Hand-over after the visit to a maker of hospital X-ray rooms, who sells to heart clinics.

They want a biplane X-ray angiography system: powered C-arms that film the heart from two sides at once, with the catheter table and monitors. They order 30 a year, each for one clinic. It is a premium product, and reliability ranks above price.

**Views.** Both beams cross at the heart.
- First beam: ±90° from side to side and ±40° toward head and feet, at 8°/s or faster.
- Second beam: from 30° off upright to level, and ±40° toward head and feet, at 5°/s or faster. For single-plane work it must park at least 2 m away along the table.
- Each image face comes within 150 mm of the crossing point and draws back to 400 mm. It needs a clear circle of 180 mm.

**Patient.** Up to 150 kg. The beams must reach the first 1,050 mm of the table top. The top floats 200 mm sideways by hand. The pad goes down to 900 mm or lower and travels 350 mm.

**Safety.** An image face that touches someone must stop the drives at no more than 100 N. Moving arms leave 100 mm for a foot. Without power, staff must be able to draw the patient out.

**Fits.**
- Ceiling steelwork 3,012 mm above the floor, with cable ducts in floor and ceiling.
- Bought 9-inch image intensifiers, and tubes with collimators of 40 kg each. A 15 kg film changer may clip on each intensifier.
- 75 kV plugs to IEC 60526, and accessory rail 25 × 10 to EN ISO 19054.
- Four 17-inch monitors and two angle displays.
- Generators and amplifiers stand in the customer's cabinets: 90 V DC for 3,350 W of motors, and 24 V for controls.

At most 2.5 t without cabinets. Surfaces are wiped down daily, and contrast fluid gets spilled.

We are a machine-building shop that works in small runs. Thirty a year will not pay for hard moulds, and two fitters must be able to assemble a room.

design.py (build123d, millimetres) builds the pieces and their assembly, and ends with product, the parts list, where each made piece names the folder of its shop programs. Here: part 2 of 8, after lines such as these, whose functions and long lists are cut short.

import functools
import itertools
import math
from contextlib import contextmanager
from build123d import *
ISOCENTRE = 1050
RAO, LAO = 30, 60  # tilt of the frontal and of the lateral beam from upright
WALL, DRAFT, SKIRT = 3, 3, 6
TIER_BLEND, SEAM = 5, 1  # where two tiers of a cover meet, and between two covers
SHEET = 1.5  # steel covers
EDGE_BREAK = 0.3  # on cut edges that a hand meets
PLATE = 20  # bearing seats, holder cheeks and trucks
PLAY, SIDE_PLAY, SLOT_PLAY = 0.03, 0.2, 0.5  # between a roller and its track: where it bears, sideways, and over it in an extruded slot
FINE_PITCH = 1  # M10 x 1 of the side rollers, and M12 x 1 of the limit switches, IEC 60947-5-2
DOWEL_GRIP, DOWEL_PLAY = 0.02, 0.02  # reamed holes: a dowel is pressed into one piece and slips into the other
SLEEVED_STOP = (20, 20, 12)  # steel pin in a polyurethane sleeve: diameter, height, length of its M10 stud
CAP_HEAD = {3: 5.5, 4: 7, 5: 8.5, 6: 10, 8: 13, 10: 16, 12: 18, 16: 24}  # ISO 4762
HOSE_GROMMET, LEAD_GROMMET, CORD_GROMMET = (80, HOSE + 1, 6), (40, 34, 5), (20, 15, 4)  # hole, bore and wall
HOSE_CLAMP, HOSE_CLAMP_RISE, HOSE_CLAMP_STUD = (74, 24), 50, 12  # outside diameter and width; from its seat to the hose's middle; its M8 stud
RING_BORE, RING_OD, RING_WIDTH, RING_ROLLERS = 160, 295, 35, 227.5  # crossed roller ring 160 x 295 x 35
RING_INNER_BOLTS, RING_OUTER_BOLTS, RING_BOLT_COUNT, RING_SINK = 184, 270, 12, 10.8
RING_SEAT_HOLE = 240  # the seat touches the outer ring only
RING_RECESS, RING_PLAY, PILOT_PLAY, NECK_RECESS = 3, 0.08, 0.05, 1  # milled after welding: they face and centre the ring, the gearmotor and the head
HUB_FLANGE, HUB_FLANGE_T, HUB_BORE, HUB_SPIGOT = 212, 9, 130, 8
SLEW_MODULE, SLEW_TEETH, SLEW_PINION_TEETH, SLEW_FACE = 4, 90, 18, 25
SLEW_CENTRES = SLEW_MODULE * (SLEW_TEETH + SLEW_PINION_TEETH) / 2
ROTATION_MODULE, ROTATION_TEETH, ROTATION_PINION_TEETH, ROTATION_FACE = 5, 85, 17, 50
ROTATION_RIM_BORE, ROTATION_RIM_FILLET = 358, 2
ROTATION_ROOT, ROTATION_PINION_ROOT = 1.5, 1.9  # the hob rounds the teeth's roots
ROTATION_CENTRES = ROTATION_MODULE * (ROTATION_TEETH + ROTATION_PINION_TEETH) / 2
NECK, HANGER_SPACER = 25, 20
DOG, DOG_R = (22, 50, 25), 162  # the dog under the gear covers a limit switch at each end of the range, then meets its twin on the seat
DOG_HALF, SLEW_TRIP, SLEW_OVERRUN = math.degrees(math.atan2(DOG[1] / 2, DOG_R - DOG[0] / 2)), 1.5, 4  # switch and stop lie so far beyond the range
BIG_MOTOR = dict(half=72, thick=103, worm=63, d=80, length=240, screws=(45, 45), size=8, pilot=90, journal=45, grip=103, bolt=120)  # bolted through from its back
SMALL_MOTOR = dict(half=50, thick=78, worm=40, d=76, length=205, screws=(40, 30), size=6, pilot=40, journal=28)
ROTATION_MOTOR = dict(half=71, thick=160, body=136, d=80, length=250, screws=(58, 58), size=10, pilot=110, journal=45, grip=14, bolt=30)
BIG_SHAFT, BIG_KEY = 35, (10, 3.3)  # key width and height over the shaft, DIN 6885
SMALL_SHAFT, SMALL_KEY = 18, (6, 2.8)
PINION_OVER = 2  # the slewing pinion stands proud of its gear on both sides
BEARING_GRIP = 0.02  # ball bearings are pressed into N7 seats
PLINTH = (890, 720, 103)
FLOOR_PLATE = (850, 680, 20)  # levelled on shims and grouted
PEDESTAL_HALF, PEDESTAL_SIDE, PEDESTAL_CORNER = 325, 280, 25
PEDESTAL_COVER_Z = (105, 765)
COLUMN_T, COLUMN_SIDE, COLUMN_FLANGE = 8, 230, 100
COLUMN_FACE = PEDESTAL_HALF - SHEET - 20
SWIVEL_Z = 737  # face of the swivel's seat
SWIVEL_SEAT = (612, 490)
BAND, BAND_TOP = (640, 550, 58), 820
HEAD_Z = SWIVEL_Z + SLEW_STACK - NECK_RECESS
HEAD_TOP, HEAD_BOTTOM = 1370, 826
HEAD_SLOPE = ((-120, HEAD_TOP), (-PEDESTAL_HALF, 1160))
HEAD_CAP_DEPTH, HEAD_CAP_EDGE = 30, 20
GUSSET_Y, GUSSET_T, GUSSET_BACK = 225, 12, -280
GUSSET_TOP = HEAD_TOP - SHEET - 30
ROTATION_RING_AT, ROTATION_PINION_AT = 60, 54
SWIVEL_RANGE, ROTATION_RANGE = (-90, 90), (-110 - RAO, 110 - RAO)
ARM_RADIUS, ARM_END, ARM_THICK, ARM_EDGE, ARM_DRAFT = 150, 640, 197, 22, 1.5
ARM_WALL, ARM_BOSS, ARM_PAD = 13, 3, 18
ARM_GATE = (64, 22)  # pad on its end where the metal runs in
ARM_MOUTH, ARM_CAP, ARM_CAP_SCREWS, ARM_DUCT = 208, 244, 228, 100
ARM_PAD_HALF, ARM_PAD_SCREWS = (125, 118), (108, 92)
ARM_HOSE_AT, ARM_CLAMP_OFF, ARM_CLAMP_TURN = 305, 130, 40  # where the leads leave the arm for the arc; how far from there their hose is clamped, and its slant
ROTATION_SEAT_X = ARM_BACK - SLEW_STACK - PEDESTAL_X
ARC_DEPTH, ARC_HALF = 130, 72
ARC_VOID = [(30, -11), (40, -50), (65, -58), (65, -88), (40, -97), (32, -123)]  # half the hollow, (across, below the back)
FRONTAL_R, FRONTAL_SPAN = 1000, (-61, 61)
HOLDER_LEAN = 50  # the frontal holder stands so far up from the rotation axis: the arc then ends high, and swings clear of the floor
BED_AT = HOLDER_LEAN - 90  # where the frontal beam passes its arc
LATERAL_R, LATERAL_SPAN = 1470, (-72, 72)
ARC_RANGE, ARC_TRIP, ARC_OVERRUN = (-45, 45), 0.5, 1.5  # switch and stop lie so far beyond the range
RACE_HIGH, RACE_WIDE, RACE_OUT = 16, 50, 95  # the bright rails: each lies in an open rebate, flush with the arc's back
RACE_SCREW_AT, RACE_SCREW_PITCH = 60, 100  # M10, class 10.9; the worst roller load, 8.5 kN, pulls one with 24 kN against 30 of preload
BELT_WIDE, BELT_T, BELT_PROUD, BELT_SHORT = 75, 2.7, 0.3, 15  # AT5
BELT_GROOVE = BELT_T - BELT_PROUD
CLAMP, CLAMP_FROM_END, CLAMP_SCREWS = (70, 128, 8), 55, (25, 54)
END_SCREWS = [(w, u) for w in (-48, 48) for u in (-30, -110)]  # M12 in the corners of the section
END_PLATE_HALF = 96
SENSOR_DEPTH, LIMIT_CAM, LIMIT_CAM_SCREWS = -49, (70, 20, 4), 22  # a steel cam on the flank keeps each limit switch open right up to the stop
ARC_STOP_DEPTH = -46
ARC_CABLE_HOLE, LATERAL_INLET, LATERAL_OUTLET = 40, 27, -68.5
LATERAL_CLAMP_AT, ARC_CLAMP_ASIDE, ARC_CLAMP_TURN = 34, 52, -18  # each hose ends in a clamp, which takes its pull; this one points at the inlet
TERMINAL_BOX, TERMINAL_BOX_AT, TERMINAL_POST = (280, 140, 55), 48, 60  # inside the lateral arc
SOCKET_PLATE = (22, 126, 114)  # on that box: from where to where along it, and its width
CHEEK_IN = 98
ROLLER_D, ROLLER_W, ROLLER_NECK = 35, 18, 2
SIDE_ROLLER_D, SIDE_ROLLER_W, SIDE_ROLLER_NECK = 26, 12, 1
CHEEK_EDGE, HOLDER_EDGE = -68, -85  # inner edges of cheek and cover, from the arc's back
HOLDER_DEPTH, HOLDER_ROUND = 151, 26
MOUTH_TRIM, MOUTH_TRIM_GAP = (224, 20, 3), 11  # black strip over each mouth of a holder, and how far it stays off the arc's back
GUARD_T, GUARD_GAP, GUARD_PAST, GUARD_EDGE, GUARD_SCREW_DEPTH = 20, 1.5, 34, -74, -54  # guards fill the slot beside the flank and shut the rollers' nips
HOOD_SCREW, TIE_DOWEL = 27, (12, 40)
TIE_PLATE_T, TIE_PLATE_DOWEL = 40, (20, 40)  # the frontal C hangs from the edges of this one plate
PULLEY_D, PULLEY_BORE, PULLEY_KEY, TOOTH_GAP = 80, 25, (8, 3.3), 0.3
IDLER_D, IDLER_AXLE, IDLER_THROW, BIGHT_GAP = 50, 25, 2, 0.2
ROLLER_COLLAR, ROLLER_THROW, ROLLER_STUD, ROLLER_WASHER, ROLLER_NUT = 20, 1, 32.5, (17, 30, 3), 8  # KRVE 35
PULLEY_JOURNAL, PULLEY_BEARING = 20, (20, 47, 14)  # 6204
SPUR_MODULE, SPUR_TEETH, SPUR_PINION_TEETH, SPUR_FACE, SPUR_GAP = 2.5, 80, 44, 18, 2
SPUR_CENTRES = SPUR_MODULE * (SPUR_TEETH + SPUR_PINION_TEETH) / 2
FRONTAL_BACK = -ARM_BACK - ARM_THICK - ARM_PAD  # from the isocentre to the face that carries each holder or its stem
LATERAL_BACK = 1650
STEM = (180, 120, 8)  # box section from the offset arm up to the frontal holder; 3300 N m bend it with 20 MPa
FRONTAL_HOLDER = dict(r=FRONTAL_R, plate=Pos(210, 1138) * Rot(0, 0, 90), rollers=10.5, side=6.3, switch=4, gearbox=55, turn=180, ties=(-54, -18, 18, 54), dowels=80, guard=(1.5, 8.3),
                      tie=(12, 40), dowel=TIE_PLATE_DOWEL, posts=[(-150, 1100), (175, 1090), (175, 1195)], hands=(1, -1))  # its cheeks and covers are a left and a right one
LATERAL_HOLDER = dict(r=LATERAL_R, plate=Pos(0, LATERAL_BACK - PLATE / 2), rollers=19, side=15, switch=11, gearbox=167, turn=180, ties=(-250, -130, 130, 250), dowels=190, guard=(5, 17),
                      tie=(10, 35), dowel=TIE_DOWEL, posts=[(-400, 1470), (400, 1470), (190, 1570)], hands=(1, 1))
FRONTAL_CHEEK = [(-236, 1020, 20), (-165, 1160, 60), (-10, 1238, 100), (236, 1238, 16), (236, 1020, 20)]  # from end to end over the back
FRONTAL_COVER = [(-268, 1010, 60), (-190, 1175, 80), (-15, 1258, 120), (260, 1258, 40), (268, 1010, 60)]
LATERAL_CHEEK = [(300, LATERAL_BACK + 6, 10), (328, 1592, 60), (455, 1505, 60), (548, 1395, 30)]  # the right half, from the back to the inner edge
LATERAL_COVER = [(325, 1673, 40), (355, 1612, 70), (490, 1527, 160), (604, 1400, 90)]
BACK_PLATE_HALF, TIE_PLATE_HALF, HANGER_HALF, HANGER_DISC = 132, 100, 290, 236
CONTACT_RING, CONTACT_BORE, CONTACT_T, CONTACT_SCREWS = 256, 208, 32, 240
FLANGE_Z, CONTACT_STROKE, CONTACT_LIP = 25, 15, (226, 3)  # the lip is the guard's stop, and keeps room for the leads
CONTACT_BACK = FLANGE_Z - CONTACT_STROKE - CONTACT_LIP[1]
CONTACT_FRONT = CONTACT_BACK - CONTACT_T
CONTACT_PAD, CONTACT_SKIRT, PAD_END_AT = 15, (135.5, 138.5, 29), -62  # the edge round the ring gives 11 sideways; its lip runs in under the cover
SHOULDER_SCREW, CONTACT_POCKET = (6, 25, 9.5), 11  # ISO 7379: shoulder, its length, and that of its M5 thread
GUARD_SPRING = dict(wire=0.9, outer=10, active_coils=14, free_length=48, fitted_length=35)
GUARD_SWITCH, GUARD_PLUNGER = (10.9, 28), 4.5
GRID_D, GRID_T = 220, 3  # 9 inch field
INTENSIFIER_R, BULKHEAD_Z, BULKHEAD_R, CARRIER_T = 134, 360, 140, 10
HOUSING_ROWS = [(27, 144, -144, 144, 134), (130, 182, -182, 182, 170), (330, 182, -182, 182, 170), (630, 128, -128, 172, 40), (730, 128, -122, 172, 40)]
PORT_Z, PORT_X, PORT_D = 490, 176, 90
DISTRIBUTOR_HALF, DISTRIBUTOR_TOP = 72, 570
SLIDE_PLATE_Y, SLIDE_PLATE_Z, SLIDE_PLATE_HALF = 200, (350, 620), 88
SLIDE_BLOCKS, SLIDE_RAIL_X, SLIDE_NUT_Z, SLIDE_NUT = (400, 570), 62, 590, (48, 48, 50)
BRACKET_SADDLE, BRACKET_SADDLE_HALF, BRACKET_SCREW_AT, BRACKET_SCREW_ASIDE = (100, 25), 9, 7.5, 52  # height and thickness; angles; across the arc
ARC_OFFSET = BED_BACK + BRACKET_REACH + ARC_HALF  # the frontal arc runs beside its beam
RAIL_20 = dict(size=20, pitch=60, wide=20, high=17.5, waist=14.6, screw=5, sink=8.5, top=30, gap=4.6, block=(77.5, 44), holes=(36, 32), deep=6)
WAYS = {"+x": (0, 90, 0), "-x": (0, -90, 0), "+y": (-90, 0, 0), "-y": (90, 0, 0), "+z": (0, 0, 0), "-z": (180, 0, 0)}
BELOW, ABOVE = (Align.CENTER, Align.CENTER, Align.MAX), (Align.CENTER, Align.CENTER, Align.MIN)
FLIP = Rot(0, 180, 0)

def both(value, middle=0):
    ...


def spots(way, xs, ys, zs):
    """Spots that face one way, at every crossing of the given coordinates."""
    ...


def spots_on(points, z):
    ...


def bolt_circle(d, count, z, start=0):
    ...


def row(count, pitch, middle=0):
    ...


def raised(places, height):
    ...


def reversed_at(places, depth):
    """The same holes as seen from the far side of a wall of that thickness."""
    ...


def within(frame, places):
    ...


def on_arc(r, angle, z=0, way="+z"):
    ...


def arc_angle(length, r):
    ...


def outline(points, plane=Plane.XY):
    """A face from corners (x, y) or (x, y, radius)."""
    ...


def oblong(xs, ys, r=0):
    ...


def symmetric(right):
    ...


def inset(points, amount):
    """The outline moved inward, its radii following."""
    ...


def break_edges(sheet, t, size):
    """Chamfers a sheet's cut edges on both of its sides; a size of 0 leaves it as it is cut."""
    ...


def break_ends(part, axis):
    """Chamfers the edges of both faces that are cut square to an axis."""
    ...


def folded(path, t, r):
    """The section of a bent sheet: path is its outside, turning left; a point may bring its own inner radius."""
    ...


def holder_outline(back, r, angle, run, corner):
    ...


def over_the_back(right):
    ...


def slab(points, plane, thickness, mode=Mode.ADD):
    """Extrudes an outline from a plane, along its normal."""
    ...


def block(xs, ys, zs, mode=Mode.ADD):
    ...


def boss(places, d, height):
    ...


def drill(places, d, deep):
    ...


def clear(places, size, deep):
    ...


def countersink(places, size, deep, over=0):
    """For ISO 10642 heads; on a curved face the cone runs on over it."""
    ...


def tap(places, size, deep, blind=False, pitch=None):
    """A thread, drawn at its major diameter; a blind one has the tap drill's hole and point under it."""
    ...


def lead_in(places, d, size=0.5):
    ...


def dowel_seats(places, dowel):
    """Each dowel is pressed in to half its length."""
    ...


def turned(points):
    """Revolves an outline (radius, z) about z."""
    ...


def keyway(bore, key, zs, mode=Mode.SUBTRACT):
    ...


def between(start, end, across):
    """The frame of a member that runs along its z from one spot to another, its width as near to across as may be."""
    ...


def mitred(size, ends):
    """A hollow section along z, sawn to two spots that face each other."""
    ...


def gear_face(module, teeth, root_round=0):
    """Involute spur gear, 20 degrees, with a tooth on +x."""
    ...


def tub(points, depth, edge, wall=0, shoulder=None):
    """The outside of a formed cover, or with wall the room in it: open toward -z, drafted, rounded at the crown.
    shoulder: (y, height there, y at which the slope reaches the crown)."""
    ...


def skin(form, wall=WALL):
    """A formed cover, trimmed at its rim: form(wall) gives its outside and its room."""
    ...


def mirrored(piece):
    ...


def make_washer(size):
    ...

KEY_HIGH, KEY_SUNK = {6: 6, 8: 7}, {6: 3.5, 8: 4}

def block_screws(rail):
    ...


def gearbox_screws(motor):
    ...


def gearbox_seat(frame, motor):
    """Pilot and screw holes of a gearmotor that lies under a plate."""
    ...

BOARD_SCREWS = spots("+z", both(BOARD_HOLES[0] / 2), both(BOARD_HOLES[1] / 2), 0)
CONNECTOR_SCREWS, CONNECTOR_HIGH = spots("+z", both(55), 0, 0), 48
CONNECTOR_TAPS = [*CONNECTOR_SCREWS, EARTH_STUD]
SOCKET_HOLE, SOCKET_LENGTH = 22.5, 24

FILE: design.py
def make_panel_socket(thread=22):
    r = thread / 2
    with BuildPart() as socket:
        turned([(0, -SOCKET_LENGTH), (r, -SOCKET_LENGTH), (r, 0), (r + 9, 0), (r + 9, 4), (r + 5, 6), (r + 5, 22, 2), (r + 1, 22), (r + 1, 10), (0, 10)])
    return socket.part


def make_panel_nut(thread=22, flats=27):
    with BuildPart() as nut:
        with BuildSketch():
            RegularPolygon(flats / 2, 6, major_radius=False)
            Circle(thread / 2, mode=Mode.SUBTRACT)
        extrude(amount=5)
    return nut.part


def make_base_connector():
    with BuildPart() as connector:
        slab(oblong(both(65), both(24), 5), Plane.XY, 4)
        slab(oblong(both(45), both(21), 5), Plane.XY, CONNECTOR_HIGH)
        clear(raised(CONNECTOR_SCREWS, 4), 6, 4)
    return connector.part


# ---- Slewing drive: the seat's face is z = 0, the pinion stands on -x
OUTER_BOLTS = bolt_circle(RING_OUTER_BOLTS, RING_BOLT_COUNT, 0)
INNER_BOLTS = bolt_circle(RING_INNER_BOLTS, RING_BOLT_COUNT, 0)
# The lateral swivel hangs upside down: two screws of its own hold hub, gear, neck and spacer on the ring, with the hanger on or off
STACK_SCREWS, HANGER_BOLTS = INNER_BOLTS[3::6], [bolt for k, bolt in enumerate(INNER_BOLTS) if k % 6 != 3]
SLEW_GEARBOX = Pos(-SLEW_CENTRES, 0, -PLATE)
ROTATION_GEARBOX = Rot(0, 0, ROTATION_PINION_AT - ROTATION_RING_AT) * Pos(-ROTATION_CENTRES, 0, -PLATE) * Rot(0, 0, 90 - ROTATION_PINION_AT)  # its flange stands square in the head; beside it the gusset is welded from outside
DOG_SCREWS = spots("+z", 0, both(14), 0)


def past_ends(limits, angle):
    """Places on the dog's circle beyond both ends of its sweep, which is centred opposite the pinion."""
    return [Rot(0, 0, turn) * Pos(DOG_R, 0, 0) for turn in both((limits[1] - limits[0]) / 2 + angle)]


def slew_switches(limits):
    return past_ends(limits, arc_angle(DOG[1] / 2, DOG_R) + SLEW_TRIP)


def slew_stops(limits):
    return past_ends(limits, 2 * DOG_HALF + SLEW_OVERRUN)


def slew_stop_screws(limits):
    return reversed_at([stop * place for stop in slew_stops(limits) for place in DOG_SCREWS], PLATE)


def make_stop_dog():
    with BuildPart() as dog:
        block(both(DOG[0] / 2), both(DOG[1] / 2), (0, DOG[2]))
        tap(raised(DOG_SCREWS, DOG[2]), 10, DOG[2])
    return dog.part


def slew_seat(frame, motor, limits, gearbox=SLEW_GEARBOX):
    """The gearmotor is bolted on from behind, and comes off with its pinion while the ring stays."""
    drill([frame], RING_SEAT_HOLE, PLATE)
    drill([frame], RING_OD + RING_PLAY, RING_RECESS)
    tap(within(frame, OUTER_BOLTS), 10, PLATE)
    drill([frame * gearbox * Pos(0, 0, PLATE)], motor["pilot"] + PILOT_PLAY, PLATE)
    tap(within(frame * gearbox, raised(gearbox_screws(motor), PLATE)), motor["size"], PLATE)
    tap(within(frame, slew_switches(limits)), 12, PLATE)
    countersink(within(frame, slew_stop_screws(limits)), 10, PLATE)


def slew_flange(frame, t=PLATE, bolts=INNER_BOLTS):
    """Pilot and bolt holes of the link that turns; the frame lies on the face that the bolts bear on."""
    drill([frame], RING_BORE + 0.4, t)
    clear(within(frame, bolts), 10, t)


def make_ring_outer():
    track, middle = RING_ROLLERS / 2 + 0.25, RING_WIDTH / 2
    with BuildPart() as ring:
        turned([(track, 0), (RING_OD / 2, 0, 1.5), (RING_OD / 2, RING_WIDTH, 1.5), (track, RING_WIDTH), (track, middle + 10), (track + 10, middle), (track, middle - 10)])
        clear(raised(OUTER_BOLTS, RING_WIDTH), 10, RING_WIDTH)
        drill(raised(OUTER_BOLTS, RING_WIDTH), 17.5, RING_SINK)
    return ring.part


def make_ring_inner():
    track, middle = RING_ROLLERS / 2 - 0.25, RING_WIDTH / 2
    with BuildPart() as ring:
        turned([(RING_BORE / 2, 0), (track, 0), (track, middle - 10.3), (track + 10.3, middle), (track, middle + 10.3), (track, RING_WIDTH), (RING_BORE / 2, RING_WIDTH)])
        tap(raised(INNER_BOLTS, RING_WIDTH), 10, RING_WIDTH)
    return ring.part


def make_ring_hub():
    """Centres gear, neck and link on the inner ring; the cables pass through it."""
    bore, pilot, top = HUB_BORE / 2, RING_BORE / 2 - 0.03, HUB_FLANGE_T + SLEW_FACE + NECK + HUB_SPIGOT
    with BuildPart() as hub:
        turned([(bore, -HUB_SPIGOT), (pilot - 1, -HUB_SPIGOT), (pilot, 1 - HUB_SPIGOT), (pilot, 0), (HUB_FLANGE / 2, 0), (HUB_FLANGE / 2, HUB_FLANGE_T),
                (pilot, HUB_FLANGE_T), (pilot, top - 1), (pilot - 1, top), (bore, top)])
        clear(raised(INNER_BOLTS, HUB_FLANGE_T), 10, HUB_FLANGE_T)
    return hub.part


def slew_gear_holes():
    drill([Pos(0, 0, SLEW_FACE)], RING_BORE + 0.1, SLEW_FACE)
    clear(raised(INNER_BOLTS, SLEW_FACE), 10, SLEW_FACE)
    clear(within(Pos(DOG_R, 0, SLEW_FACE), DOG_SCREWS), 10, SLEW_FACE)


def make_slewing_gear():
    with BuildPart() as gear:
        extrude(gear_face(SLEW_MODULE, SLEW_TEETH), amount=SLEW_FACE, dir=(0, 0, 1))
        slew_gear_holes()
    return gear.part


def make_rotation_gear():
    with BuildPart() as gear:
        extrude(gear_face(ROTATION_MODULE, ROTATION_TEETH, ROTATION_ROOT).moved(Pos(0, 0, SLEW_FACE)), amount=ROTATION_FACE, dir=(0, 0, -1))
        drill([Pos()], ROTATION_RIM_BORE, ROTATION_FACE - SLEW_FACE)
        fillet(gear.faces().filter_by(Plane.XY).sort_by(Axis.Z)[1].edges(), ROTATION_RIM_FILLET)
        slew_gear_holes()
    return gear.part


def make_ring_neck():
    with BuildPart() as neck:
        Cylinder(HUB_FLANGE / 2, NECK, align=ABOVE)
        slew_flange(Pos(0, 0, NECK), NECK)
    return neck.part


def make_keyed_gear(module, teeth, face, bore, key, root_round=0):
    with BuildPart() as gear:
        extrude(gear_face(module, teeth, root_round), amount=face, dir=(0, 0, 1))
        drill([Pos(0, 0, face)], bore, face)
        keyway(bore, key, (0, face))
    return gear.part


def make_slewing_pinion():
    return make_keyed_gear(SLEW_MODULE, SLEW_PINION_TEETH, SLEW_FACE + 2 * PINION_OVER, BIG_SHAFT, BIG_KEY)


def make_rotation_pinion():
    return make_keyed_gear(ROTATION_MODULE, ROTATION_PINION_TEETH, ROTATION_FACE + 2 * PINION_OVER, BIG_SHAFT, BIG_KEY, ROTATION_PINION_ROOT)


# ---- Pedestal: the origin is on the floor, under the swivel
ANCHORS = spots("+z", both(370), (-290, -100, 100, 290), FLOOR_PLATE[2])
PLINTH_POSTS = spots("+z", both(150), both(264), FLOOR_PLATE[2])
COLUMN_POSTS = spots("+x", COLUMN_FACE, both(36), (145, 690))
COLUMN_BOARD = Location(Plane((COLUMN_FACE - COLUMN_T, 0, 400), (0, -1, 0), (-1, 0, 0)))
COLUMN_CONNECTOR = Location(Plane((COLUMN_FACE - COLUMN_T, 0, 230), (0, -1, 0), (-1, 0, 0)))
BAND_POSTS = spots("+z", both(265), 200, SWIVEL_Z)  # of one half
CAP_POSTS = [(-225, 890), (180, 890), (0, 1290)]
HOOD_POSTS = spots("+y", (-20, 170), GUSSET_TOP, GUSSET_T / 2)
ROTATION_SEAT = Location(Plane((ROTATION_SEAT_X, 0, ISOCENTRE), (0, -1, 0), (1, 0, 0)))
SWIVEL_SEAT_FACE, ROTATION_SEAT_FACE = Pos(0, 0, SWIVEL_Z), Rot(0, 0, ROTATION_RING_AT)
HEAD_CLAMPS = spots("+z", both(190), both(170), HEAD_Z + PLATE)  # the head's frame is held by these while it is milled, and later lifted by them


def make_pedestal_floor_plate():
    long, wide, t = FLOOR_PLATE
    with BuildPart() as plate:
        slab(oblong(both(long / 2), both(wide / 2), 30), Plane.XY, t)
        drill([Pos(0, 0, t)], 200, t)  # over the floor duct
        clear(ANCHORS, 16, t)
        tap(PLINTH_POSTS, 6, t)
    return plate.part


def make_column_channel():
    back = COLUMN_FACE - COLUMN_FLANGE
    path = [(back, -COLUMN_SIDE), (COLUMN_FACE, -COLUMN_SIDE), (COLUMN_FACE, COLUMN_SIDE), (back, COLUMN_SIDE)]
    with BuildPart() as channel:
        slab(folded(path, COLUMN_T, 10), Plane.XY.offset(FLOOR_PLATE[2]), SWIVEL_Z - PLATE - FLOOR_PLATE[2])
        tap(COLUMN_POSTS + within(COLUMN_CONNECTOR, CONNECTOR_TAPS), 6, COLUMN_T)
        tap(within(COLUMN_BOARD, BOARD_SCREWS), 3, COLUMN_T)
    return channel.part


def make_swivel_seat():
    with BuildPart() as seat:
        slab(oblong(both(SWIVEL_SEAT[0] / 2), both(SWIVEL_SEAT[1] / 2), 20), Plane.XY.offset(SWIVEL_Z), -PLATE)
        slew_seat(SWIVEL_SEAT_FACE, BIG_MOTOR, SWIVEL_RANGE)
        tap(BAND_POSTS + within(Rot(0, 0, 180), BAND_POSTS), 6, PLATE)
    return seat.part


def plinth_form(wall):
    return tub(oblong(both(PLINTH[0] / 2), both(PLINTH[1] / 2), 30), PLINTH[2], 14, wall)


def make_plinth():
    with BuildPart() as plinth:
        skin(plinth_form)
        slab(oblong(both(SWIVEL_SEAT[0] / 2 + 4), both(SWIVEL_SEAT[1] / 2 + 5), 12), Plane.XY.offset(PLINTH[2]), -WALL, Mode.SUBTRACT)
        clear(raised(PLINTH_POSTS, PLINTH[2] - FLOOR_PLATE[2]), 6, WALL)
    return plinth.part


def wrap(half, side, corner, zs):
    """Half of a sheet cover round a column, open toward -y."""
    slab(folded([(half, 0.5), (half, side), (-half, side), (-half, 0.5)], SHEET, corner - SHEET), Plane.XY.offset(zs[0]), zs[1] - zs[0])


def make_pedestal_cover(edge=EDGE_BREAK):
    screws = [place for place in raised(COLUMN_POSTS, PEDESTAL_HALF - COLUMN_FACE) if place.position.Y > 0]
    with BuildPart() as cover:
        wrap(PEDESTAL_HALF, PEDESTAL_SIDE, PEDESTAL_CORNER, PEDESTAL_COVER_Z)
        break_edges(cover, SHEET, edge)
        clear(screws + reversed_at(screws, 2 * PEDESTAL_HALF), 6, SHEET)
    return cover.part


def pedestal_band_form(wall):
    return tub(oblong(both(BAND[0] / 2), both(BAND[1] / 2), PEDESTAL_CORNER), BAND[2], 11, wall)


def make_pedestal_band():
    """One half; it draws out sideways from under the head, and lays the swivel's gears open."""
    with BuildPart() as band:
        skin(pedestal_band_form)
        split(bisect_by=Plane((0, SEAM / 2, 0), z_dir=(0, 1, 0)))
        drill([Pos(0, 0, BAND[2])], HUB_FLANGE + 10, WALL)
        clear(raised(BAND_POSTS, BAND[2] - SWIVEL_Z), 6, WALL)
    return band.part


def make_head_base():
    with BuildPart() as base:
        slab(oblong((GUSSET_BACK - 5, ROTATION_SEAT_X + 12), both(GUSSET_Y + GUSSET_T + 8), 15), Plane.XY.offset(HEAD_Z), PLATE)
        slew_flange(Pos(0, 0, HEAD_Z + PLATE))
        drill(spots("-z", 0, 0, HEAD_Z), HUB_FLANGE + 2, NECK_RECESS)
        clear(HEAD_CLAMPS, 10, PLATE)
    return base.part


def make_rotation_seat():
    with BuildPart() as seat:
        slab(oblong(both(GUSSET_Y + GUSSET_T + 8), (ISOCENTRE - GUSSET_TOP, ISOCENTRE - HEAD_Z - PLATE)), Plane.XY, -PLATE)
        slew_seat(ROTATION_SEAT_FACE, ROTATION_MOTOR, ROTATION_RANGE, ROTATION_GEARBOX)
    return seat.part


def make_head_gusset():
    front, foot = ROTATION_SEAT_X - PLATE, HEAD_Z + PLATE
    with BuildPart() as gusset:
        slab([(GUSSET_BACK, foot), (front, foot), (front, GUSSET_TOP), (-60, GUSSET_TOP, 20), (GUSSET_BACK, 1110, 20)], Plane.XY, GUSSET_T)
        slab([(-200, 940, 30), (140, 940, 30), (140, 1240, 30), (-30, 1240, 30), (-200, 1070, 30)], Plane.XY, GUSSET_T, Mode.SUBTRACT)
        tap(spots_on(CAP_POSTS, GUSSET_T), 6, GUSSET_T)
        tap(HOOD_POSTS, 6, 12, blind=True)
    return gusset.part


HEAD_SIDE = [(PEDESTAL_HALF, HEAD_BOTTOM, 24), (PEDESTAL_HALF, HEAD_TOP, 30), (*HEAD_SLOPE[0], 80), (*HEAD_SLOPE[1], 60), (-PEDESTAL_HALF, HEAD_BOTTOM, 24)]
GUSSETS = [Location(Plane.XZ) * Pos(0, 0, z) for z in (GUSSET_Y, -GUSSET_Y - GUSSET_T)]


def make_head_hood(edge=EDGE_BREAK):
    half = PEDESTAL_SIDE - HEAD_CAP_DEPTH - 0.5
    with BuildPart() as hood:
        slab(folded([(x, z, r - SHEET) for x, z, r in HEAD_SIDE], SHEET, 0), Plane.XZ.offset(-half), 2 * half)
        drill(spots("+x", PEDESTAL_HALF, 0, ISOCENTRE), HUB_FLANGE + 10, SHEET)
        break_edges(hood, SHEET, edge)
        clear([gusset * place for gusset in GUSSETS for place in raised(HOOD_POSTS, HEAD_TOP - GUSSET_TOP)], 6, SHEET)
    return hood.part


def head_cap_form(wall):
    return tub(HEAD_SIDE, HEAD_CAP_DEPTH, HEAD_CAP_EDGE, wall)


def make_head_cap_near():
    with BuildPart() as cap:
        skin(head_cap_form)
        clear(spots_on(CAP_POSTS, HEAD_CAP_DEPTH), 6, WALL)
    return cap.part


def make_head_cap_far():
    return mirrored(make_head_cap_near())


# ---- Offset arm: the origin is on the rotation axis, on the face that meets the ring's neck
ARM_PAD_Z = ARM_THICK + ARM_PAD
BACK_PLATE_SCREWS = spots("+z", both(ARM_PAD_SCREWS[0]), row(3, ARM_PAD_SCREWS[1]), 0)
ARM_CAP_SPOTS = bolt_circle(ARM_CAP_SCREWS, 3, ARM_THICK)
ARM_PAD_OUTLINE = oblong(both(ARM_PAD_HALF[0], ARC_OFFSET), both(ARM_PAD_HALF[1]), 30)
ARM_OUTLET = Pos(ARM_HOSE_AT, 20, ARM_THICK)
ARM_CLAMP = ARM_OUTLET * Rot(0, 0, ARM_CLAMP_TURN) * Pos(-ARM_CLAMP_OFF, 0)


def arm_body(wall=0):
    """The outside of the offset arm, or with wall the core in it."""
    plan = [(-ARM_RADIUS, -ARM_RADIUS, ARM_RADIUS - 1), (ARM_END, -ARM_RADIUS, 60), (ARM_END, ARM_RADIUS, 60), (-ARM_RADIUS, ARM_RADIUS, ARM_RADIUS - 1)]
    lean = math.tan(math.radians(ARM_DRAFT))
    with BuildPart() as body:
        loft([outline(inset(plan, wall + z * lean), Plane.XY.offset(z)) for z in (ARM_BOSS + wall, ARM_THICK - wall)], ruled=True)
        fillet(body.edges().group_by(Axis.Z)[-1], ARM_EDGE - wall)
        if wall:
            fillet(body.edges().group_by(Axis.Z)[0], 5)
            with Locations((0, 0, ARM_BOSS + wall)):
                Cone(122, 114, PLATE + 2 - ARM_BOSS - wall, align=ABOVE, mode=Mode.SUBTRACT)  # thicker under the ring's bolts
    return body.part


def arm_outside(stock=0):
    """The body with its pad and its boss, which are cast with stock."""
    lean = math.tan(math.radians(DRAFT))
    with BuildPart() as outside:
        add(arm_body())
        loft([outline(inset(ARM_PAD_OUTLINE, z * lean), Plane.XY.offset(ARM_THICK + z)) for z in (0, ARM_PAD + stock)], ruled=True)
        with Locations((0, 0, ARM_BOSS)):
            Cone(HUB_FLANGE / 2 - (ARM_BOSS + stock) * lean, HUB_FLANGE / 2, ARM_BOSS + stock, align=BELOW)
        levels = outside.faces().filter_by(Plane.XY).sort_by(Axis.Z)
        fillet([edge for level in levels[1:3] for edge in level.inner_wires()[0].edges()], 2.5)
    return outside.part


def make_offset_arm():
    with BuildPart() as arm:
        add(arm_outside())
        break_ends(arm, Axis.Z)
        with BuildPart() as gate:
            block((ARM_END - 5, ARM_END), both(ARM_GATE[0] / 2), (ARM_BOSS, ARM_BOSS + ARM_GATE[1]))
            break_ends(gate, Axis.X)
        add(arm_body(ARM_WALL), mode=Mode.SUBTRACT)
        drill([Pos(0, 0, ARM_THICK)], ARM_MOUTH, 2 * ARM_WALL)  # reaches the ring's bolts
        drill([Pos(ARC_OFFSET, 0, ARM_PAD_Z)], ARM_DUCT, ARM_PAD + 2 * ARM_WALL)
        drill([Pos(0, 0, PLATE + 5)], RING_BORE + 0.1, PLATE + 5)
        clear(raised(INNER_BOLTS, PLATE), 10, PLATE)
        drill(raised(INNER_BOLTS, PLATE + 5), 18, 5)
        tap(within(Pos(ARC_OFFSET, 0, ARM_PAD_Z), BACK_PLATE_SCREWS), 12, ARM_PAD + ARM_WALL)
        tap(ARM_CAP_SPOTS, 5, ARM_WALL)
        drill([ARM_OUTLET], HOSE_GROMMET[0], ARM_WALL)
        tap([ARM_CLAMP], 8, ARM_WALL)
    return arm.part


def make_arm_cap(edge=EDGE_BREAK):
    with BuildPart() as cap:
        boss([Pos(0, 0, ARM_THICK)], ARM_CAP, SHEET)
        break_edges(cap, SHEET, edge)
        clear(raised(ARM_CAP_SPOTS, SHEET), 5, SHEET)
    return cap.part


# ---- Arcs: the origin is their centre, z their axis, and the holder stands on +y
FRONTAL_PLANE = Location(Plane((0, ARC_OFFSET, 0), (0, 0, -1), (0, 1, 0))) * Rot(0, 0, HOLDER_LEAN)  # each arc as seen from its beam
LATERAL_PLANE = Rot(LAO, 0, 0) * Location(Plane.YZ)

def arc_section():
    """Outline and hollow of the extrusion as (across, below the back)."""
    rebate = RACE_OUT - RACE_WIDE - 0.5
    right = [(BELT_WIDE / 2 + 0.5, -BELT_GROOVE), (BELT_WIDE / 2 + 0.5, 0), (rebate, 0), (rebate, -RACE_HIGH), (ARC_HALF, -RACE_HIGH), (ARC_HALF, 5 - ARC_DEPTH), (ARC_HALF - 5, -ARC_DEPTH)]
    return symmetric(right), symmetric(ARC_VOID)


def swept(section, r, span, mode=Mode.ADD):
    """Revolves a section (across, below the back) from one end of an arc to the other."""
    face = outline([(r + u, w) for w, u in section], Plane.XZ).rotate(Axis.Z, 90 - span[1])
    revolve(face, Axis.Z, span[1] - span[0], mode=mode)


def arc_ends(r, span):
    """A frame on each end face: z out of it, y outward from the arc's back."""
    return [on_arc(r, span[0], way="-x"), on_arc(r, span[1], way="+x")]


END_SPOTS = [Pos(w, u) for w, u in END_SCREWS]
CLAMP_SPOTS = spots("+z", both(CLAMP_SCREWS[0]), both(CLAMP_SCREWS[1]), 0)
CAM_SPOTS = spots("+z", both(LIMIT_CAM_SCREWS), 0, 0)
BOX_FRAME = on_arc(LATERAL_R - ARC_DEPTH, TERMINAL_BOX_AT, way="-y")
BOX_POSTS, BOX_SOCKETS = spots("+z", 0, both(45), 0), spots("+z", 85, both(35), TERMINAL_BOX[2])


def clamp_frames(r, span):
    back = arc_angle(CLAMP_FROM_END, r)
    return [on_arc(r, angle, way="+y") for angle in (span[0] + back, span[1] - back)]


def race_screws(r, span, w):
    """Evenly spaced, the first and the last under the belt's clamps."""
    first, last = span[0] + arc_angle(CLAMP_FROM_END, r), span[1] - arc_angle(CLAMP_FROM_END, r)
    steps = round((last - first) / arc_angle(RACE_SCREW_PITCH, r))
    return [on_arc(r, first + (last - first) * k / steps, w, "+y") * Rot(0, 0, 90) for k in range(steps + 1)]


def guard_end(holder):
    return holder["rollers"] + arc_angle(GUARD_PAST, holder["r"])


def arc_stops(holder):
    """Sleeved stops in both flanks, which meet the ends of the holder's guards beyond the limit switches."""
    r = holder["r"] + ARC_STOP_DEPTH
    angle = guard_end(holder) + ARC_RANGE[1] + ARC_OVERRUN + arc_angle(SLEEVED_STOP[0] / 2, r)
    return [on_arc(r, side * angle, w, way) for w, way in ((-ARC_HALF, "-z"), (ARC_HALF, "+z")) for side in (-1, 1)]


def limit_cams(holder):
    r = holder["r"] + SENSOR_DEPTH
    return [on_arc(r, side * (holder["switch"] + ARC_RANGE[1] + ARC_TRIP + arc_angle(LIMIT_CAM[0] / 2, r)), ARC_HALF) for side in (-1, 1)]


def make_limit_cam():
    long, wide, t = LIMIT_CAM
    with BuildPart() as cam:
        slab(oblong(both(long / 2), both(wide / 2), 2), Plane.XY, t)
        countersink(raised(CAM_SPOTS, t), 4, t)
    return cam.part


def arc(r, span, holder):
    section, hollow = arc_section()
    swept(section, r, span)
    swept(hollow, r, span, Mode.SUBTRACT)
    tap([end * place for end in arc_ends(r, span) for place in END_SPOTS], 12, 26, blind=True)
    tap([place for w in both(RACE_SCREW_AT) for place in raised(race_screws(r, span, w), -RACE_HIGH)], 10, 22, blind=True)
    tap([cam * place for cam in limit_cams(holder) for place in CAM_SPOTS], 4, 10, blind=True)
    tap(arc_stops(holder), 10, SLEEVED_STOP[2] + 3, blind=True)


def inner_face(r, angles, off=1, w=0):
    return [on_arc(r - ARC_DEPTH - off, angle, w, "-y") for angle in angles]


SLIDE_OUTLET, CAMERA_OUTLET = both(14, BED_AT)  # where their leads leave the frontal arc
FRONTAL_CABLE_HOLES, LATERAL_CABLE_HOLES = inner_face(FRONTAL_R, (SLIDE_OUTLET, CAMERA_OUTLET)), inner_face(LATERAL_R, (TERMINAL_BOX_AT - 3, 58, 68))
LATERAL_GROMMETS = inner_face(LATERAL_R, (LATERAL_INLET, LATERAL_OUTLET), 0.7)
LATERAL_HOSE_CLAMP = [place * Rot(0, 0, ARC_CLAMP_TURN) for place in inner_face(LATERAL_R, [LATERAL_CLAMP_AT], 0.03, -ARC_CLAMP_ASIDE)]
BRACKET_SPOTS = [place for w in both(BRACKET_SCREW_ASIDE) for place in inner_face(FRONTAL_R, both(BRACKET_SCREW_AT, BED_AT), 0.03, w)]
CABLE_HOLE_DEEP, HOSE_HOLE_DEEP = 22, 36


def make_frontal_arc():
    with BuildPart() as part:
        arc(FRONTAL_R, FRONTAL_SPAN, FRONTAL_HOLDER)
        tap(BRACKET_SPOTS, 10, 23, blind=True)
        drill(FRONTAL_CABLE_HOLES, ARC_CABLE_HOLE, CABLE_HOLE_DEEP)
    return part.part


def make_lateral_arc():
    with BuildPart() as part:
        arc(LATERAL_R, LATERAL_SPAN, LATERAL_HOLDER)
        tap(within(BOX_FRAME, raised(BOX_POSTS, 0.01)), 6, 14, blind=True)
        tap(LATERAL_HOSE_CLAMP, 8, HOSE_CLAMP_STUD + 3, blind=True)
        drill(LATERAL_CABLE_HOLES, ARC_CABLE_HOLE, CABLE_HOLE_DEEP)
        drill(LATERAL_GROMMETS, HOSE_GROMMET[0], HOSE_HOLE_DEEP)
    return part.part


RACE_MIDDLE = RACE_OUT - RACE_WIDE / 2


def race_frames(span):
    """Turned end for end, one race serves both flanks."""
    return [Pos(0, 0, RACE_MIDDLE), Rot(0, 0, -sum(span) / 2) * FLIP * Rot(0, 0, sum(span) / 2) * Pos(0, 0, RACE_MIDDLE)]


def make_race(r, span):
    clamp_screws = [Pos(0, 0, -RACE_MIDDLE) * frame * place for frame in clamp_frames(r, span) for place in CLAMP_SPOTS if (frame * place).position.Z > 0]
    with BuildPart() as race:
        swept([p[:2] for p in oblong(both(RACE_WIDE / 2), (-RACE_HIGH, 0))], r, span)
        countersink(race_screws(r, span, RACE_SCREW_AT - RACE_MIDDLE), 10, RACE_HIGH + 1, over=1)
        tap(clamp_screws, 6, RACE_HIGH + 1)
    return race.part


def make_frontal_race():
    return make_race(FRONTAL_R, FRONTAL_SPAN)


def make_lateral_race():
    return make_race(LATERAL_R, LATERAL_SPAN)


def make_belt(r, span):
    """It lies teeth down on the arc's back, and under each clamp meshes with an offcut bonded into the groove; teeth and offcuts are not drawn"""
    short = arc_angle(BELT_SHORT, r)
    with BuildPart() as belt:
        swept([p[:2] for p in oblong(both(BELT_WIDE / 2), (-BELT_GROOVE, BELT_PROUD))], r, (span[0] + short, span[1] - short))
    return belt.part


def make_frontal_belt():
    return make_belt(FRONTAL_R, FRONTAL_SPAN)


def make_lateral_belt():
    return make_belt(LATERAL_R, LATERAL_SPAN)


def make_belt_clamp():
    with BuildPart() as clamp:
        slab(oblong(both(CLAMP[0] / 2), both(CLAMP[1] / 2), 6), Plane.XY, CLAMP[2])
        countersink(raised(CLAMP_SPOTS, CLAMP[2]), 6, CLAMP[2])
    return clamp.part


def end_plate_outline(foot, corner=6):
    """The ears close the ends of the races."""
    return symmetric([(END_PLATE_HALF, 4, 4), (END_PLATE_HALF, -24, 4), (ARC_HALF, -28, 4), (ARC_HALF, foot, corner)])


def make_arc_end_plate():
    with BuildPart() as plate:
        slab(end_plate_outline(-ARC_DEPTH), Plane.XY, 10)
        clear(raised(END_SPOTS, 10), 12, 10)
    return plate.part


def terminal_box_form(wall):
    return tub(oblong(both(TERMINAL_BOX[0] / 2), both(TERMINAL_BOX[1] / 2), 18), TERMINAL_BOX[2], 10, wall)


def make_terminal_box():
    with BuildPart() as box:
        skin(terminal_box_form)
        clear(raised(BOX_POSTS, TERMINAL_BOX[2]), 6, WALL)
        drill(BOX_SOCKETS, SOCKET_HOLE, WALL)
    return box.part


def make_socket_plate():
    with BuildPart() as plate:
        slab(oblong(SOCKET_PLATE[:2], both(SOCKET_PLATE[2] / 2), 4), Plane.XY, SHEET)
        drill(raised(BOX_SOCKETS, SHEET - TERMINAL_BOX[2]), SOCKET_HOLE, SHEET)
    return plate.part


# ---- Holders, in the coordinates of their arcs; a cheek's inner face is its z = 0
CHEEKS = [Pos(0, 0, CHEEK_IN), FLIP * Pos(0, 0, CHEEK_IN)]
ROLLER_DEPTHS = (ROLLER_D / 2 + PLAY, -RACE_HIGH - ROLLER_D / 2 - PLAY)
NOTCH_ROOF = -1
HOLDER_CONNECTOR = Location((45, 1150, 0), WAYS["-z"])


def load_roller_spots(holder, inner):
    return [on_arc(holder["r"] + ROLLER_DEPTHS[inner], angle, way="-z") for angle in both(holder["rollers"])]


def side_roller_spots(holder):
    return [on_arc(holder["r"] + NOTCH_ROOF, angle, RACE_OUT + SIDE_ROLLER_D / 2 + SIDE_PLAY - CHEEK_IN, "-y") for angle in both(holder["side"])]


def holder_switches(holder):
    return [on_arc(holder["r"] + SENSOR_DEPTH, angle, way="-z") for angle in both(holder["switch"])]


def pulley_centre(holder):
    return Pos(0, holder["r"] + BELT_PROUD + TOOTH_GAP + PULLEY_D / 2)


def idler_centres(holder):
    """Each idler rides on the belt's back, one belt away from the pulley."""
    a, b = holder["r"] + BELT_PROUD + TOOTH_GAP + IDLER_D / 2, pulley_centre(holder).position.Y
    apart = (PULLEY_D + IDLER_D) / 2 + BELT_T + 2 * BIGHT_GAP
    return [on_arc(a, angle) for angle in both(math.degrees(math.acos((a * a + b * b - apart * apart) / (2 * a * b))))]


def idler_axles(holder):
    return [centre * Pos(0, IDLER_THROW) for centre in idler_centres(holder)]


def spur_centre(holder):
    return pulley_centre(holder) * Rot(0, 0, holder["gearbox"]) * Pos(SPUR_CENTRES, 0)


def holder_gearbox(holder):
    return spur_centre(holder) * Rot(0, 0, holder["turn"] - holder["gearbox"])


def on_cheek(holder, k, places):
    """Spots of the first cheek, as they lie on cheek k."""
    return [Pos(holder["hands"][k] * place.position.X, place.position.Y) for place in places]


def tie_spots(holder, k=0):
    return on_cheek(holder, k, within(holder["plate"], spots("+z", holder["ties"], 0, 0)))


def dowel_spots(holder, k=0):
    """The dowels carry the arc's moment from cheek to plate, and line the cheeks up; the screws hold them together against the side rollers."""
    return on_cheek(holder, k, within(holder["plate"], spots("+z", both(holder["dowels"]), 0, 0)))


def guard_screws(holder):
    return [on_arc(holder["r"] + GUARD_SCREW_DEPTH, side * angle, way="-z") for angle in holder["guard"] for side in (-1, 1)]


HOOD_SCREWS = spots("+z", both(HOOD_SCREW), 0, 0)


def hood_frames(holder):
    return [on_arc(holder["r"] + ROLLER_DEPTHS[0], angle) * FLIP for angle in both(holder["rollers"])]


def make_guard(holder):
    """On a cheek's inner face, under the race; its ends take the arc's stops."""
    r, end, pocket = holder["r"], guard_end(holder), ROLLER_D / 2 + ROLLER_THROW + GUARD_GAP
    with BuildPart() as guard:
        swept([p[:2] for p in oblong((-GUARD_T, 0), (GUARD_EDGE, -RACE_HIGH - GUARD_GAP))], r, both(end))
        for angle in both(holder["rollers"]):
            slab([(-pocket, r), (-pocket, r + ROLLER_DEPTHS[1] - pocket, pocket - 1), (pocket, r + ROLLER_DEPTHS[1] - pocket, pocket - 1), (pocket, r)], Plane(Rot(0, 0, -angle)), -GUARD_T, Mode.SUBTRACT)
        drill(reversed_at(holder_switches(holder), 0), 24, GUARD_T)
        countersink(raised(guard_screws(holder), GUARD_T), 8, GUARD_T)
    return guard.part


def make_frontal_guard():
    return make_guard(FRONTAL_HOLDER)


def make_lateral_guard():
    return make_guard(LATERAL_HOLDER)


def make_roller_hood():
    """Round an outer load roller; its legs end just over the race."""
    foot, pocket = GUARD_GAP - ROLLER_D / 2, ROLLER_D / 2 + GUARD_GAP
    with BuildPart() as hood:
        slab(symmetric([(GUARD_PAST + 1, pocket + 7, 14), (GUARD_PAST + 1, foot, 1), (pocket, foot, 1), (pocket, pocket, pocket - 1)]), Plane.XY, GUARD_T)
        countersink(raised(HOOD_SCREWS, GUARD_T), 5, GUARD_T)
    return hood.part


def cheek(holder, points):
    slab(points, Plane.XY, PLATE)
    for angle in both(holder["side"]):
        slab(oblong(both(SIDE_ROLLER_D / 2 + 4), (holder["r"] - 90, holder["r"] + NOTCH_ROOF), 3), Plane(Rot(0, 0, -angle)), PLATE, Mode.SUBTRACT)
    tap(load_roller_spots(holder, False), 16, PLATE)
    drill(load_roller_spots(holder, True), ROLLER_COLLAR, PLATE)
    countersink(raised(idler_axles(holder), PLATE), 10, PLATE)
    tap(side_roller_spots(holder), 10, 21, blind=True, pitch=FINE_PITCH)
    tap(guard_screws(holder), 8, PLATE)
    tap([hood * place for hood in hood_frames(holder) for place in HOOD_SCREWS], 5, PLATE)
    tap(holder_switches(holder), 12, PLATE)
    drill([pulley_centre(holder) * Pos(0, 0, PLATE)], PULLEY_BEARING[1] - 9, PLATE)
    drill([pulley_centre(holder) * Pos(0, 0, PULLEY_BEARING[2])], PULLEY_BEARING[1] - BEARING_GRIP, PULLEY_BEARING[2])
    lead_in([pulley_centre(holder) * FLIP], PULLEY_BEARING[1] - BEARING_GRIP)
    gearbox_seat(holder_gearbox(holder), SMALL_MOTOR)
    clear(raised(tie_spots(holder), PLATE), holder["tie"][0], PLATE)
    drill(raised(dowel_spots(holder), PLATE), holder["dowel"][0] + DOWEL_PLAY, PLATE)
    tap(spots_on(holder["posts"], PLATE), 6, PLATE)


def make_frontal_cheek():
    with BuildPart() as part:
        cheek(FRONTAL_HOLDER, holder_outline(FRONTAL_CHEEK, FRONTAL_R + CHEEK_EDGE, 11.5, 24, 12))
    return part.part


def make_frontal_cheek_near():
    with BuildPart() as part:
        add(mirrored(make_frontal_cheek()))
        tap(within(HOLDER_CONNECTOR, CONNECTOR_TAPS), 6, PLATE)
    return part.part


def make_lateral_cheek():
    with BuildPart() as part:
        cheek(LATERAL_HOLDER, holder_outline(over_the_back(LATERAL_CHEEK), LATERAL_R + CHEEK_EDGE, 20.5, 36, 12))
        slab(oblong(both(80), (LATERAL_BACK - 33, LATERAL_BACK + 20), 4), Plane.XY, PLATE, Mode.SUBTRACT)  # round the hanger's disc and bolts
    return part.part


def tie_taps(holder):
    size, length = holder["tie"]
    for k, frame in enumerate(CHEEKS):
        tap(within(frame, tie_spots(holder, k)), size, length - PLATE + 5, blind=True)
        dowel_seats(within(frame, dowel_spots(holder, k)), holder["dowel"])


BACK_PLATE_FACE = Rot(0, 0, -HOLDER_LEAN) * Location(Plane((0, FRONTAL_BACK - PLATE, 0), (0, 0, 1), (0, -1, 0)))
TIE_PLATE_FACE = FRONTAL_HOLDER["plate"] * Location((0, -TIE_PLATE_T / 2, 0), WAYS["-y"])
STEM_FRAME = between(TIE_PLATE_FACE, BACK_PLATE_FACE, (0, 0, 1))
STEM_ENDS = within(STEM_FRAME.inverse(), [TIE_PLATE_FACE, BACK_PLATE_FACE])
HANGER_FACE = Location((0, LATERAL_BACK - PLATE, 0), WAYS["-y"])


def make_holder_back_plate():
    with BuildPart() as plate:
        slab(oblong(both(ARM_PAD_HALF[0]), both(BACK_PLATE_HALF), 20), Plane.XY, -PLATE)
        drill([Pos()], ARM_DUCT, PLATE)
        clear(BACK_PLATE_SCREWS, 12, PLATE)
    return plate.part


def make_holder_stem():
    with BuildPart() as stem:
        mitred(STEM, STEM_ENDS)
    return stem.part


def make_holder_tie_plate():
    with BuildPart() as plate:
        slab(oblong(both(TIE_PLATE_HALF), both(CHEEK_IN)), Plane(TIE_PLATE_FACE), -TIE_PLATE_T)
        drill([TIE_PLATE_FACE], ARM_DUCT, TIE_PLATE_T)
        tie_taps(FRONTAL_HOLDER)
    return plate.part


def make_holder_hanger():
    with BuildPart() as plate:
        block(both(HANGER_HALF), (LATERAL_BACK - PLATE, LATERAL_BACK), both(CHEEK_IN))
        boss(raised([HANGER_FACE], -PLATE), HANGER_DISC, PLATE)
        slew_flange(HANGER_FACE, bolts=HANGER_BOLTS)
        tie_taps(LATERAL_HOLDER)
    return plate.part


def make_hanger_spacer():
    """A second neck that brings the lateral holder down through the carriage's cover."""
    bore, socket, pilot, top = HUB_BORE / 2, RING_BORE / 2 + 0.1, RING_BORE / 2 - 0.03, HANGER_SPACER + HUB_SPIGOT
    with BuildPart() as spacer:
        turned([(bore, HUB_SPIGOT + 1), (socket, HUB_SPIGOT + 1), (socket, 0), (HUB_FLANGE / 2, 0), (HUB_FLANGE / 2, HANGER_SPACER), (pilot, HANGER_SPACER), (pilot, top - 1), (pilot - 1, top), (bore, top)])
        clear(raised(HANGER_BOLTS, HANGER_SPACER), 10, HANGER_SPACER)
        countersink(raised(STACK_SCREWS, HANGER_SPACER), 10, HANGER_SPACER)
    return spacer.part


PULLEY_KEY_LENGTH = 40
SPUR_Z = CHEEK_IN + PLATE + SPUR_GAP
SHAFT_KEYWAYS = ((PULLEY_BORE, PULLEY_KEY, 0, PULLEY_KEY_LENGTH), (SMALL_SHAFT, SMALL_KEY, SPUR_Z + SPUR_FACE / 2, SPUR_FACE + SMALL_KEY[0]))  # the second runs out at the end


def make_pulley_shaft():
    body, journal, seat, end = PULLEY_BORE / 2 - 0.01, PULLEY_JOURNAL / 2, SMALL_SHAFT / 2 - 0.01, SPUR_Z + SPUR_FACE - 0.5
    tail = -CHEEK_IN - PULLEY_BEARING[2]
    with BuildPart() as shaft:
        turned([(0, tail), (journal - 0.6, tail), (journal, tail + 0.6), (journal, -CHEEK_IN), (body, -CHEEK_IN), (body, CHEEK_IN), (journal, CHEEK_IN), (journal, SPUR_Z),
                (seat, SPUR_Z), (seat, end - 0.5), (seat - 0.5, end), (0, end)])
        for d, key, z, length in SHAFT_KEYWAYS:
            with BuildSketch(Plane.YZ.offset(d / 2 - KEY_SUNK[key[0]])):
                with Locations((0, z)):
                    SlotOverall(length, key[0], rotation=90)
            extrude(amount=10, mode=Mode.SUBTRACT)
        tap([Pos(0, 0, end)], 6, 15, blind=True)
    return shaft.part


PULLEY_LOCK = Location((-PULLEY_BORE / 2 - 10 + 0.01, 0, BELT_WIDE / 2 + 9), WAYS["-x"])


def make_belt_pulley():
    with BuildPart() as pulley:
        Cylinder(PULLEY_D / 2, BELT_WIDE - 1)
        boss([Pos()], 48, BELT_WIDE / 2 + 18)
        Cylinder(PULLEY_BORE / 2, 2 * BELT_WIDE, mode=Mode.SUBTRACT)
        keyway(PULLEY_BORE, PULLEY_KEY, both(BELT_WIDE))
        tap(raised([PULLEY_LOCK], 3), 8, 16)
    return pulley.part


def make_belt_idler():
    """Its axle ties the cheeks together; turned by its flats, it draws the belt taut."""
    with BuildPart() as idler:
        Cylinder(IDLER_AXLE / 2, 2 * CHEEK_IN)
        with Locations((0, -IDLER_THROW, 0)):
            Cylinder(IDLER_D / 2, BELT_WIDE + 5)
        for side in (-1, 1):
            block((side * 11, side * IDLER_AXLE), both(IDLER_AXLE), (-70, -55), Mode.SUBTRACT)
        tap(CHEEKS, 10, 20)
    return idler.part


def make_belt_bight(holder):
    """The stretch of belt that leaves the arc under one idler, wraps the pulley by nearly 210 degrees and goes back under the other."""
    pulley, idler = pulley_centre(holder).position, idler_centres(holder)[1].position
    meet = math.degrees(math.atan2(idler.Y - pulley.Y, idler.X))

    def on(centre, r, angle):
        return centre + Vector(r, 0).rotate(Axis.Z, angle)

    def face_of_belt(over):
        right = [on(idler, IDLER_D / 2 + BIGHT_GAP + BELT_T - over, angle) for angle in (235, 200, 180 + meet)]
        return [*right, on(pulley, PULLEY_D / 2 + BIGHT_GAP + over, 90), *(Vector(-p.X, p.Y) for p in reversed(right))]

    teeth, back = face_of_belt(0), face_of_belt(BELT_T)
    edges = [Edge.make_three_point_arc(*points[k:k + 3]) for points in (teeth, back) for k in (0, 2, 4)] + [Edge.make_line(teeth[k], back[k]) for k in (0, -1)]
    with BuildPart() as bight:
        extrude(Face(Wire(edges)), amount=BELT_WIDE / 2, both=True)
    return bight.part


def make_pulley_gear():
    return make_keyed_gear(SPUR_MODULE, SPUR_TEETH, SPUR_FACE, SMALL_SHAFT, SMALL_KEY)


def make_pulley_pinion():
    return make_keyed_gear(SPUR_MODULE, SPUR_PINION_TEETH, SPUR_FACE, SMALL_SHAFT, SMALL_KEY)


def holder_cover(form, holder):
    skin(form)
    drill([Pos(0, 0, RACE_OUT + 5)], 2 * (holder["r"] + CLAMP[2] + 6), RACE_OUT + 5)  # the arc's way through
    clear(spots_on(holder["posts"], HOLDER_DEPTH), 6, WALL)


def frontal_holder_form(wall):
    return tub(holder_outline(FRONTAL_COVER, FRONTAL_R + HOLDER_EDGE, 11.5, 58, 40), HOLDER_DEPTH, HOLDER_ROUND, wall)


def make_frontal_holder_cover():
    x, y, _ = TIE_PLATE_FACE.position
    with BuildPart() as cover:
        holder_cover(frontal_holder_form, FRONTAL_HOLDER)
        block((x, x + 60), both(STEM[1] / 2 + 9, y - 11), (0, STEM[0] / 2 + 2), Mode.SUBTRACT)  # round the stem
    return cover.part


def make_frontal_holder_cover_near():
    return mirrored(make_frontal_holder_cover())


def lateral_holder_form(wall):
    return tub(holder_outline(over_the_back(LATERAL_COVER), LATERAL_R + HOLDER_EDGE, 21.5, 70, 40), HOLDER_DEPTH, HOLDER_ROUND, wall)


def make_lateral_holder_cover():
    with BuildPart() as cover:
        holder_cover(lateral_holder_form, LATERAL_HOLDER)
        block(both(HUB_FLANGE / 2 + 2), both(30, LATERAL_BACK + 20), (0, HUB_FLANGE / 2 + 1), Mode.SUBTRACT)  # round the neck
    return cover.part


def make_mouth_trim(form, holder, side):
    """It is stuck across both halves of the cover, and takes their shape."""
    long, wide, t = MOUTH_TRIM
    with BuildPart() as trim:
        add(form(-t))
        add(form(0), mode=Mode.SUBTRACT)
        swept([p[:2] for p in oblong((0, long / 2), (MOUTH_TRIM_GAP, MOUTH_TRIM_GAP + wide))], holder["r"], both(15, side * 20), Mode.INTERSECT)
        mirror(about=Plane.XY)
    return trim.part


# ---- Image intensifier: the origin is on the beam, in its guard, z runs away from the patient, the slide lies on +y
SIDE = Location(Plane.YZ)  # covers that close from both sides: their x and y are the unit's y and z
SIDES = [SIDE, SIDE * FLIP]
CONTACT_SPOTS, SPRING_SPOTS, SWITCH_SPOTS = (bolt_circle(CONTACT_SCREWS, 3, CONTACT_BACK, start) for start in (90, 102, 78))  # on the ring's back
PAD_END = Rot(0, 0, PAD_END_AT)
INTENSIFIER_SCREWS = bolt_circle(240, 4, BULKHEAD_Z, 45)
DISTRIBUTOR_Z = BULKHEAD_Z + CARRIER_T
DISTRIBUTOR_SCREWS = spots("+z", both(87), both(58), DISTRIBUTOR_Z)
TV_SCREWS = spots("+z", both(48), both(48), DISTRIBUTOR_TOP)
PORTS = [Location(Plane((side * PORT_X, 0, PORT_Z), (0, 0, 1), (side, 0, 0))) for side in (-1, 1)]
PORT_SCREWS, TUBE_PORT_SCREWS = (0, 120, 240), (60, 120, 240, 300)  # angles of the set screws round each mount
HOUSING_POSTS, HOUSING_TOP_POST = [(0, 150), (0, 310)], (110, 665)
HOUSING_PAD = HOUSING_ROWS[1][1] - WALL - 40
SPINE_ROOT, SLIDE_PLATE_FACE = (DISTRIBUTOR_Z, 545), SLIDE_PLATE_Y - CARRIER_T
SLIDE_BLOCK_FRAMES = [Location(Plane((x, SLIDE_PLATE_Y + RAIL_20["top"], z), (0, 0, 1), (0, -1, 0))) for x in both(SLIDE_RAIL_X) for z in SLIDE_BLOCKS]
SLIDE_BLOCK_SCREWS = [frame * place for frame in SLIDE_BLOCK_FRAMES for place in block_screws(RAIL_20)]
SLIDE_NUT_SCREWS = spots("-y", both(17), SLIDE_PLATE_Y, both(16, SLIDE_NUT_Z))
HOSE_OUTLET = (68, HOUSING_ROWS[-1][0])


def make_contact_ring():
    outside, bore, grid, lip, stop = CONTACT_RING / 2, CONTACT_BORE / 2, GRID_D / 2 + 0.5, CONTACT_LIP[0] / 2, CONTACT_BACK + CONTACT_LIP[1]
    with BuildPart() as ring:
        turned([(grid, CONTACT_FRONT), (outside, CONTACT_FRONT), (outside, CONTACT_BACK), (lip, CONTACT_BACK), (lip, stop), (bore, stop), (bore, CONTACT_FRONT + GRID_T), (grid, CONTACT_FRONT + GRID_T)])
        drill(CONTACT_SPOTS, SHOULDER_SCREW[0] + 1, CONTACT_T)  # wide, so that the guard can tilt
        drill(reversed_at(CONTACT_SPOTS, CONTACT_T), CONTACT_POCKET, FLANGE_Z - SHOULDER_SCREW[1] - CONTACT_FRONT)
        drill(SPRING_SPOTS, CONTACT_POCKET, GUARD_SPRING["fitted_length"] - FLANGE_Z + CONTACT_BACK)
        drill(SWITCH_SPOTS, CONTACT_POCKET, GUARD_SWITCH[1])
    return ring.part


def make_contact_pad(span=(1, 359)):
    """Bent round the ring; a black cap joins its two ends."""
    inner, outer, (lip_in, lip_out, lip_end) = CONTACT_RING / 2 + 0.05, CONTACT_RING / 2 + CONTACT_PAD, CONTACT_SKIRT
    section = [(inner, CONTACT_FRONT), (outer, CONTACT_FRONT, 10), (outer, CONTACT_BACK), (lip_out, CONTACT_BACK), (lip_out, lip_end), (lip_in, lip_end), (lip_in, CONTACT_BACK), (inner, CONTACT_BACK)]
    with BuildPart() as pad:
        revolve(outline(section, Plane.XZ).rotate(Axis.Z, span[0]), Axis.Z, span[1] - span[0])
    return pad.part


def make_shoulder_screw():
    """Its shoulder seats on z = 0."""
    d, long, thread = SHOULDER_SCREW
    with BuildPart() as screw:
        turned([(0, -thread), (2.5, -thread), (2.5, 0), (d / 2, 0), (d / 2, long), (CAP_HEAD[d] / 2, long), (CAP_HEAD[d] / 2, long + 4.5), (0, long + 4.5)])
        with BuildSketch(Plane.XY.offset(long + 4.5)):
            RegularPolygon(1.5, 6, major_radius=False)
        extrude(amount=-2.5, mode=Mode.SUBTRACT)
    return screw.part


def make_guard_spring():
    return make_washer((GUARD_SPRING["outer"] - 2 * GUARD_SPRING["wire"], GUARD_SPRING["outer"], GUARD_SPRING["fitted_length"]))


def make_guard_switch():
    d, long = GUARD_SWITCH
    with BuildPart() as case:
        Cylinder(d / 2, long, align=BELOW)
        drill([Pos()], GUARD_PLUNGER + 0.1, 8)
        drill([Pos(0, 0, -7)], GUARD_PLUNGER + 2.1, CONTACT_STROKE + 4)
    return case.part


def make_guard_plunger():
    with BuildPart() as plunger:
        turned([(0, -10), (GUARD_PLUNGER / 2 + 1, -10), (GUARD_PLUNGER / 2 + 1, -8), (GUARD_PLUNGER / 2, -8), (GUARD_PLUNGER / 2, FLANGE_Z - CONTACT_BACK, 1), (0, FLANGE_Z - CONTACT_BACK)])
    return plunger.part


def make_scatter_grid():
    with BuildPart() as grid:
        boss([Pos(0, 0, CONTACT_FRONT)], GRID_D, GRID_T)
    return grid.part
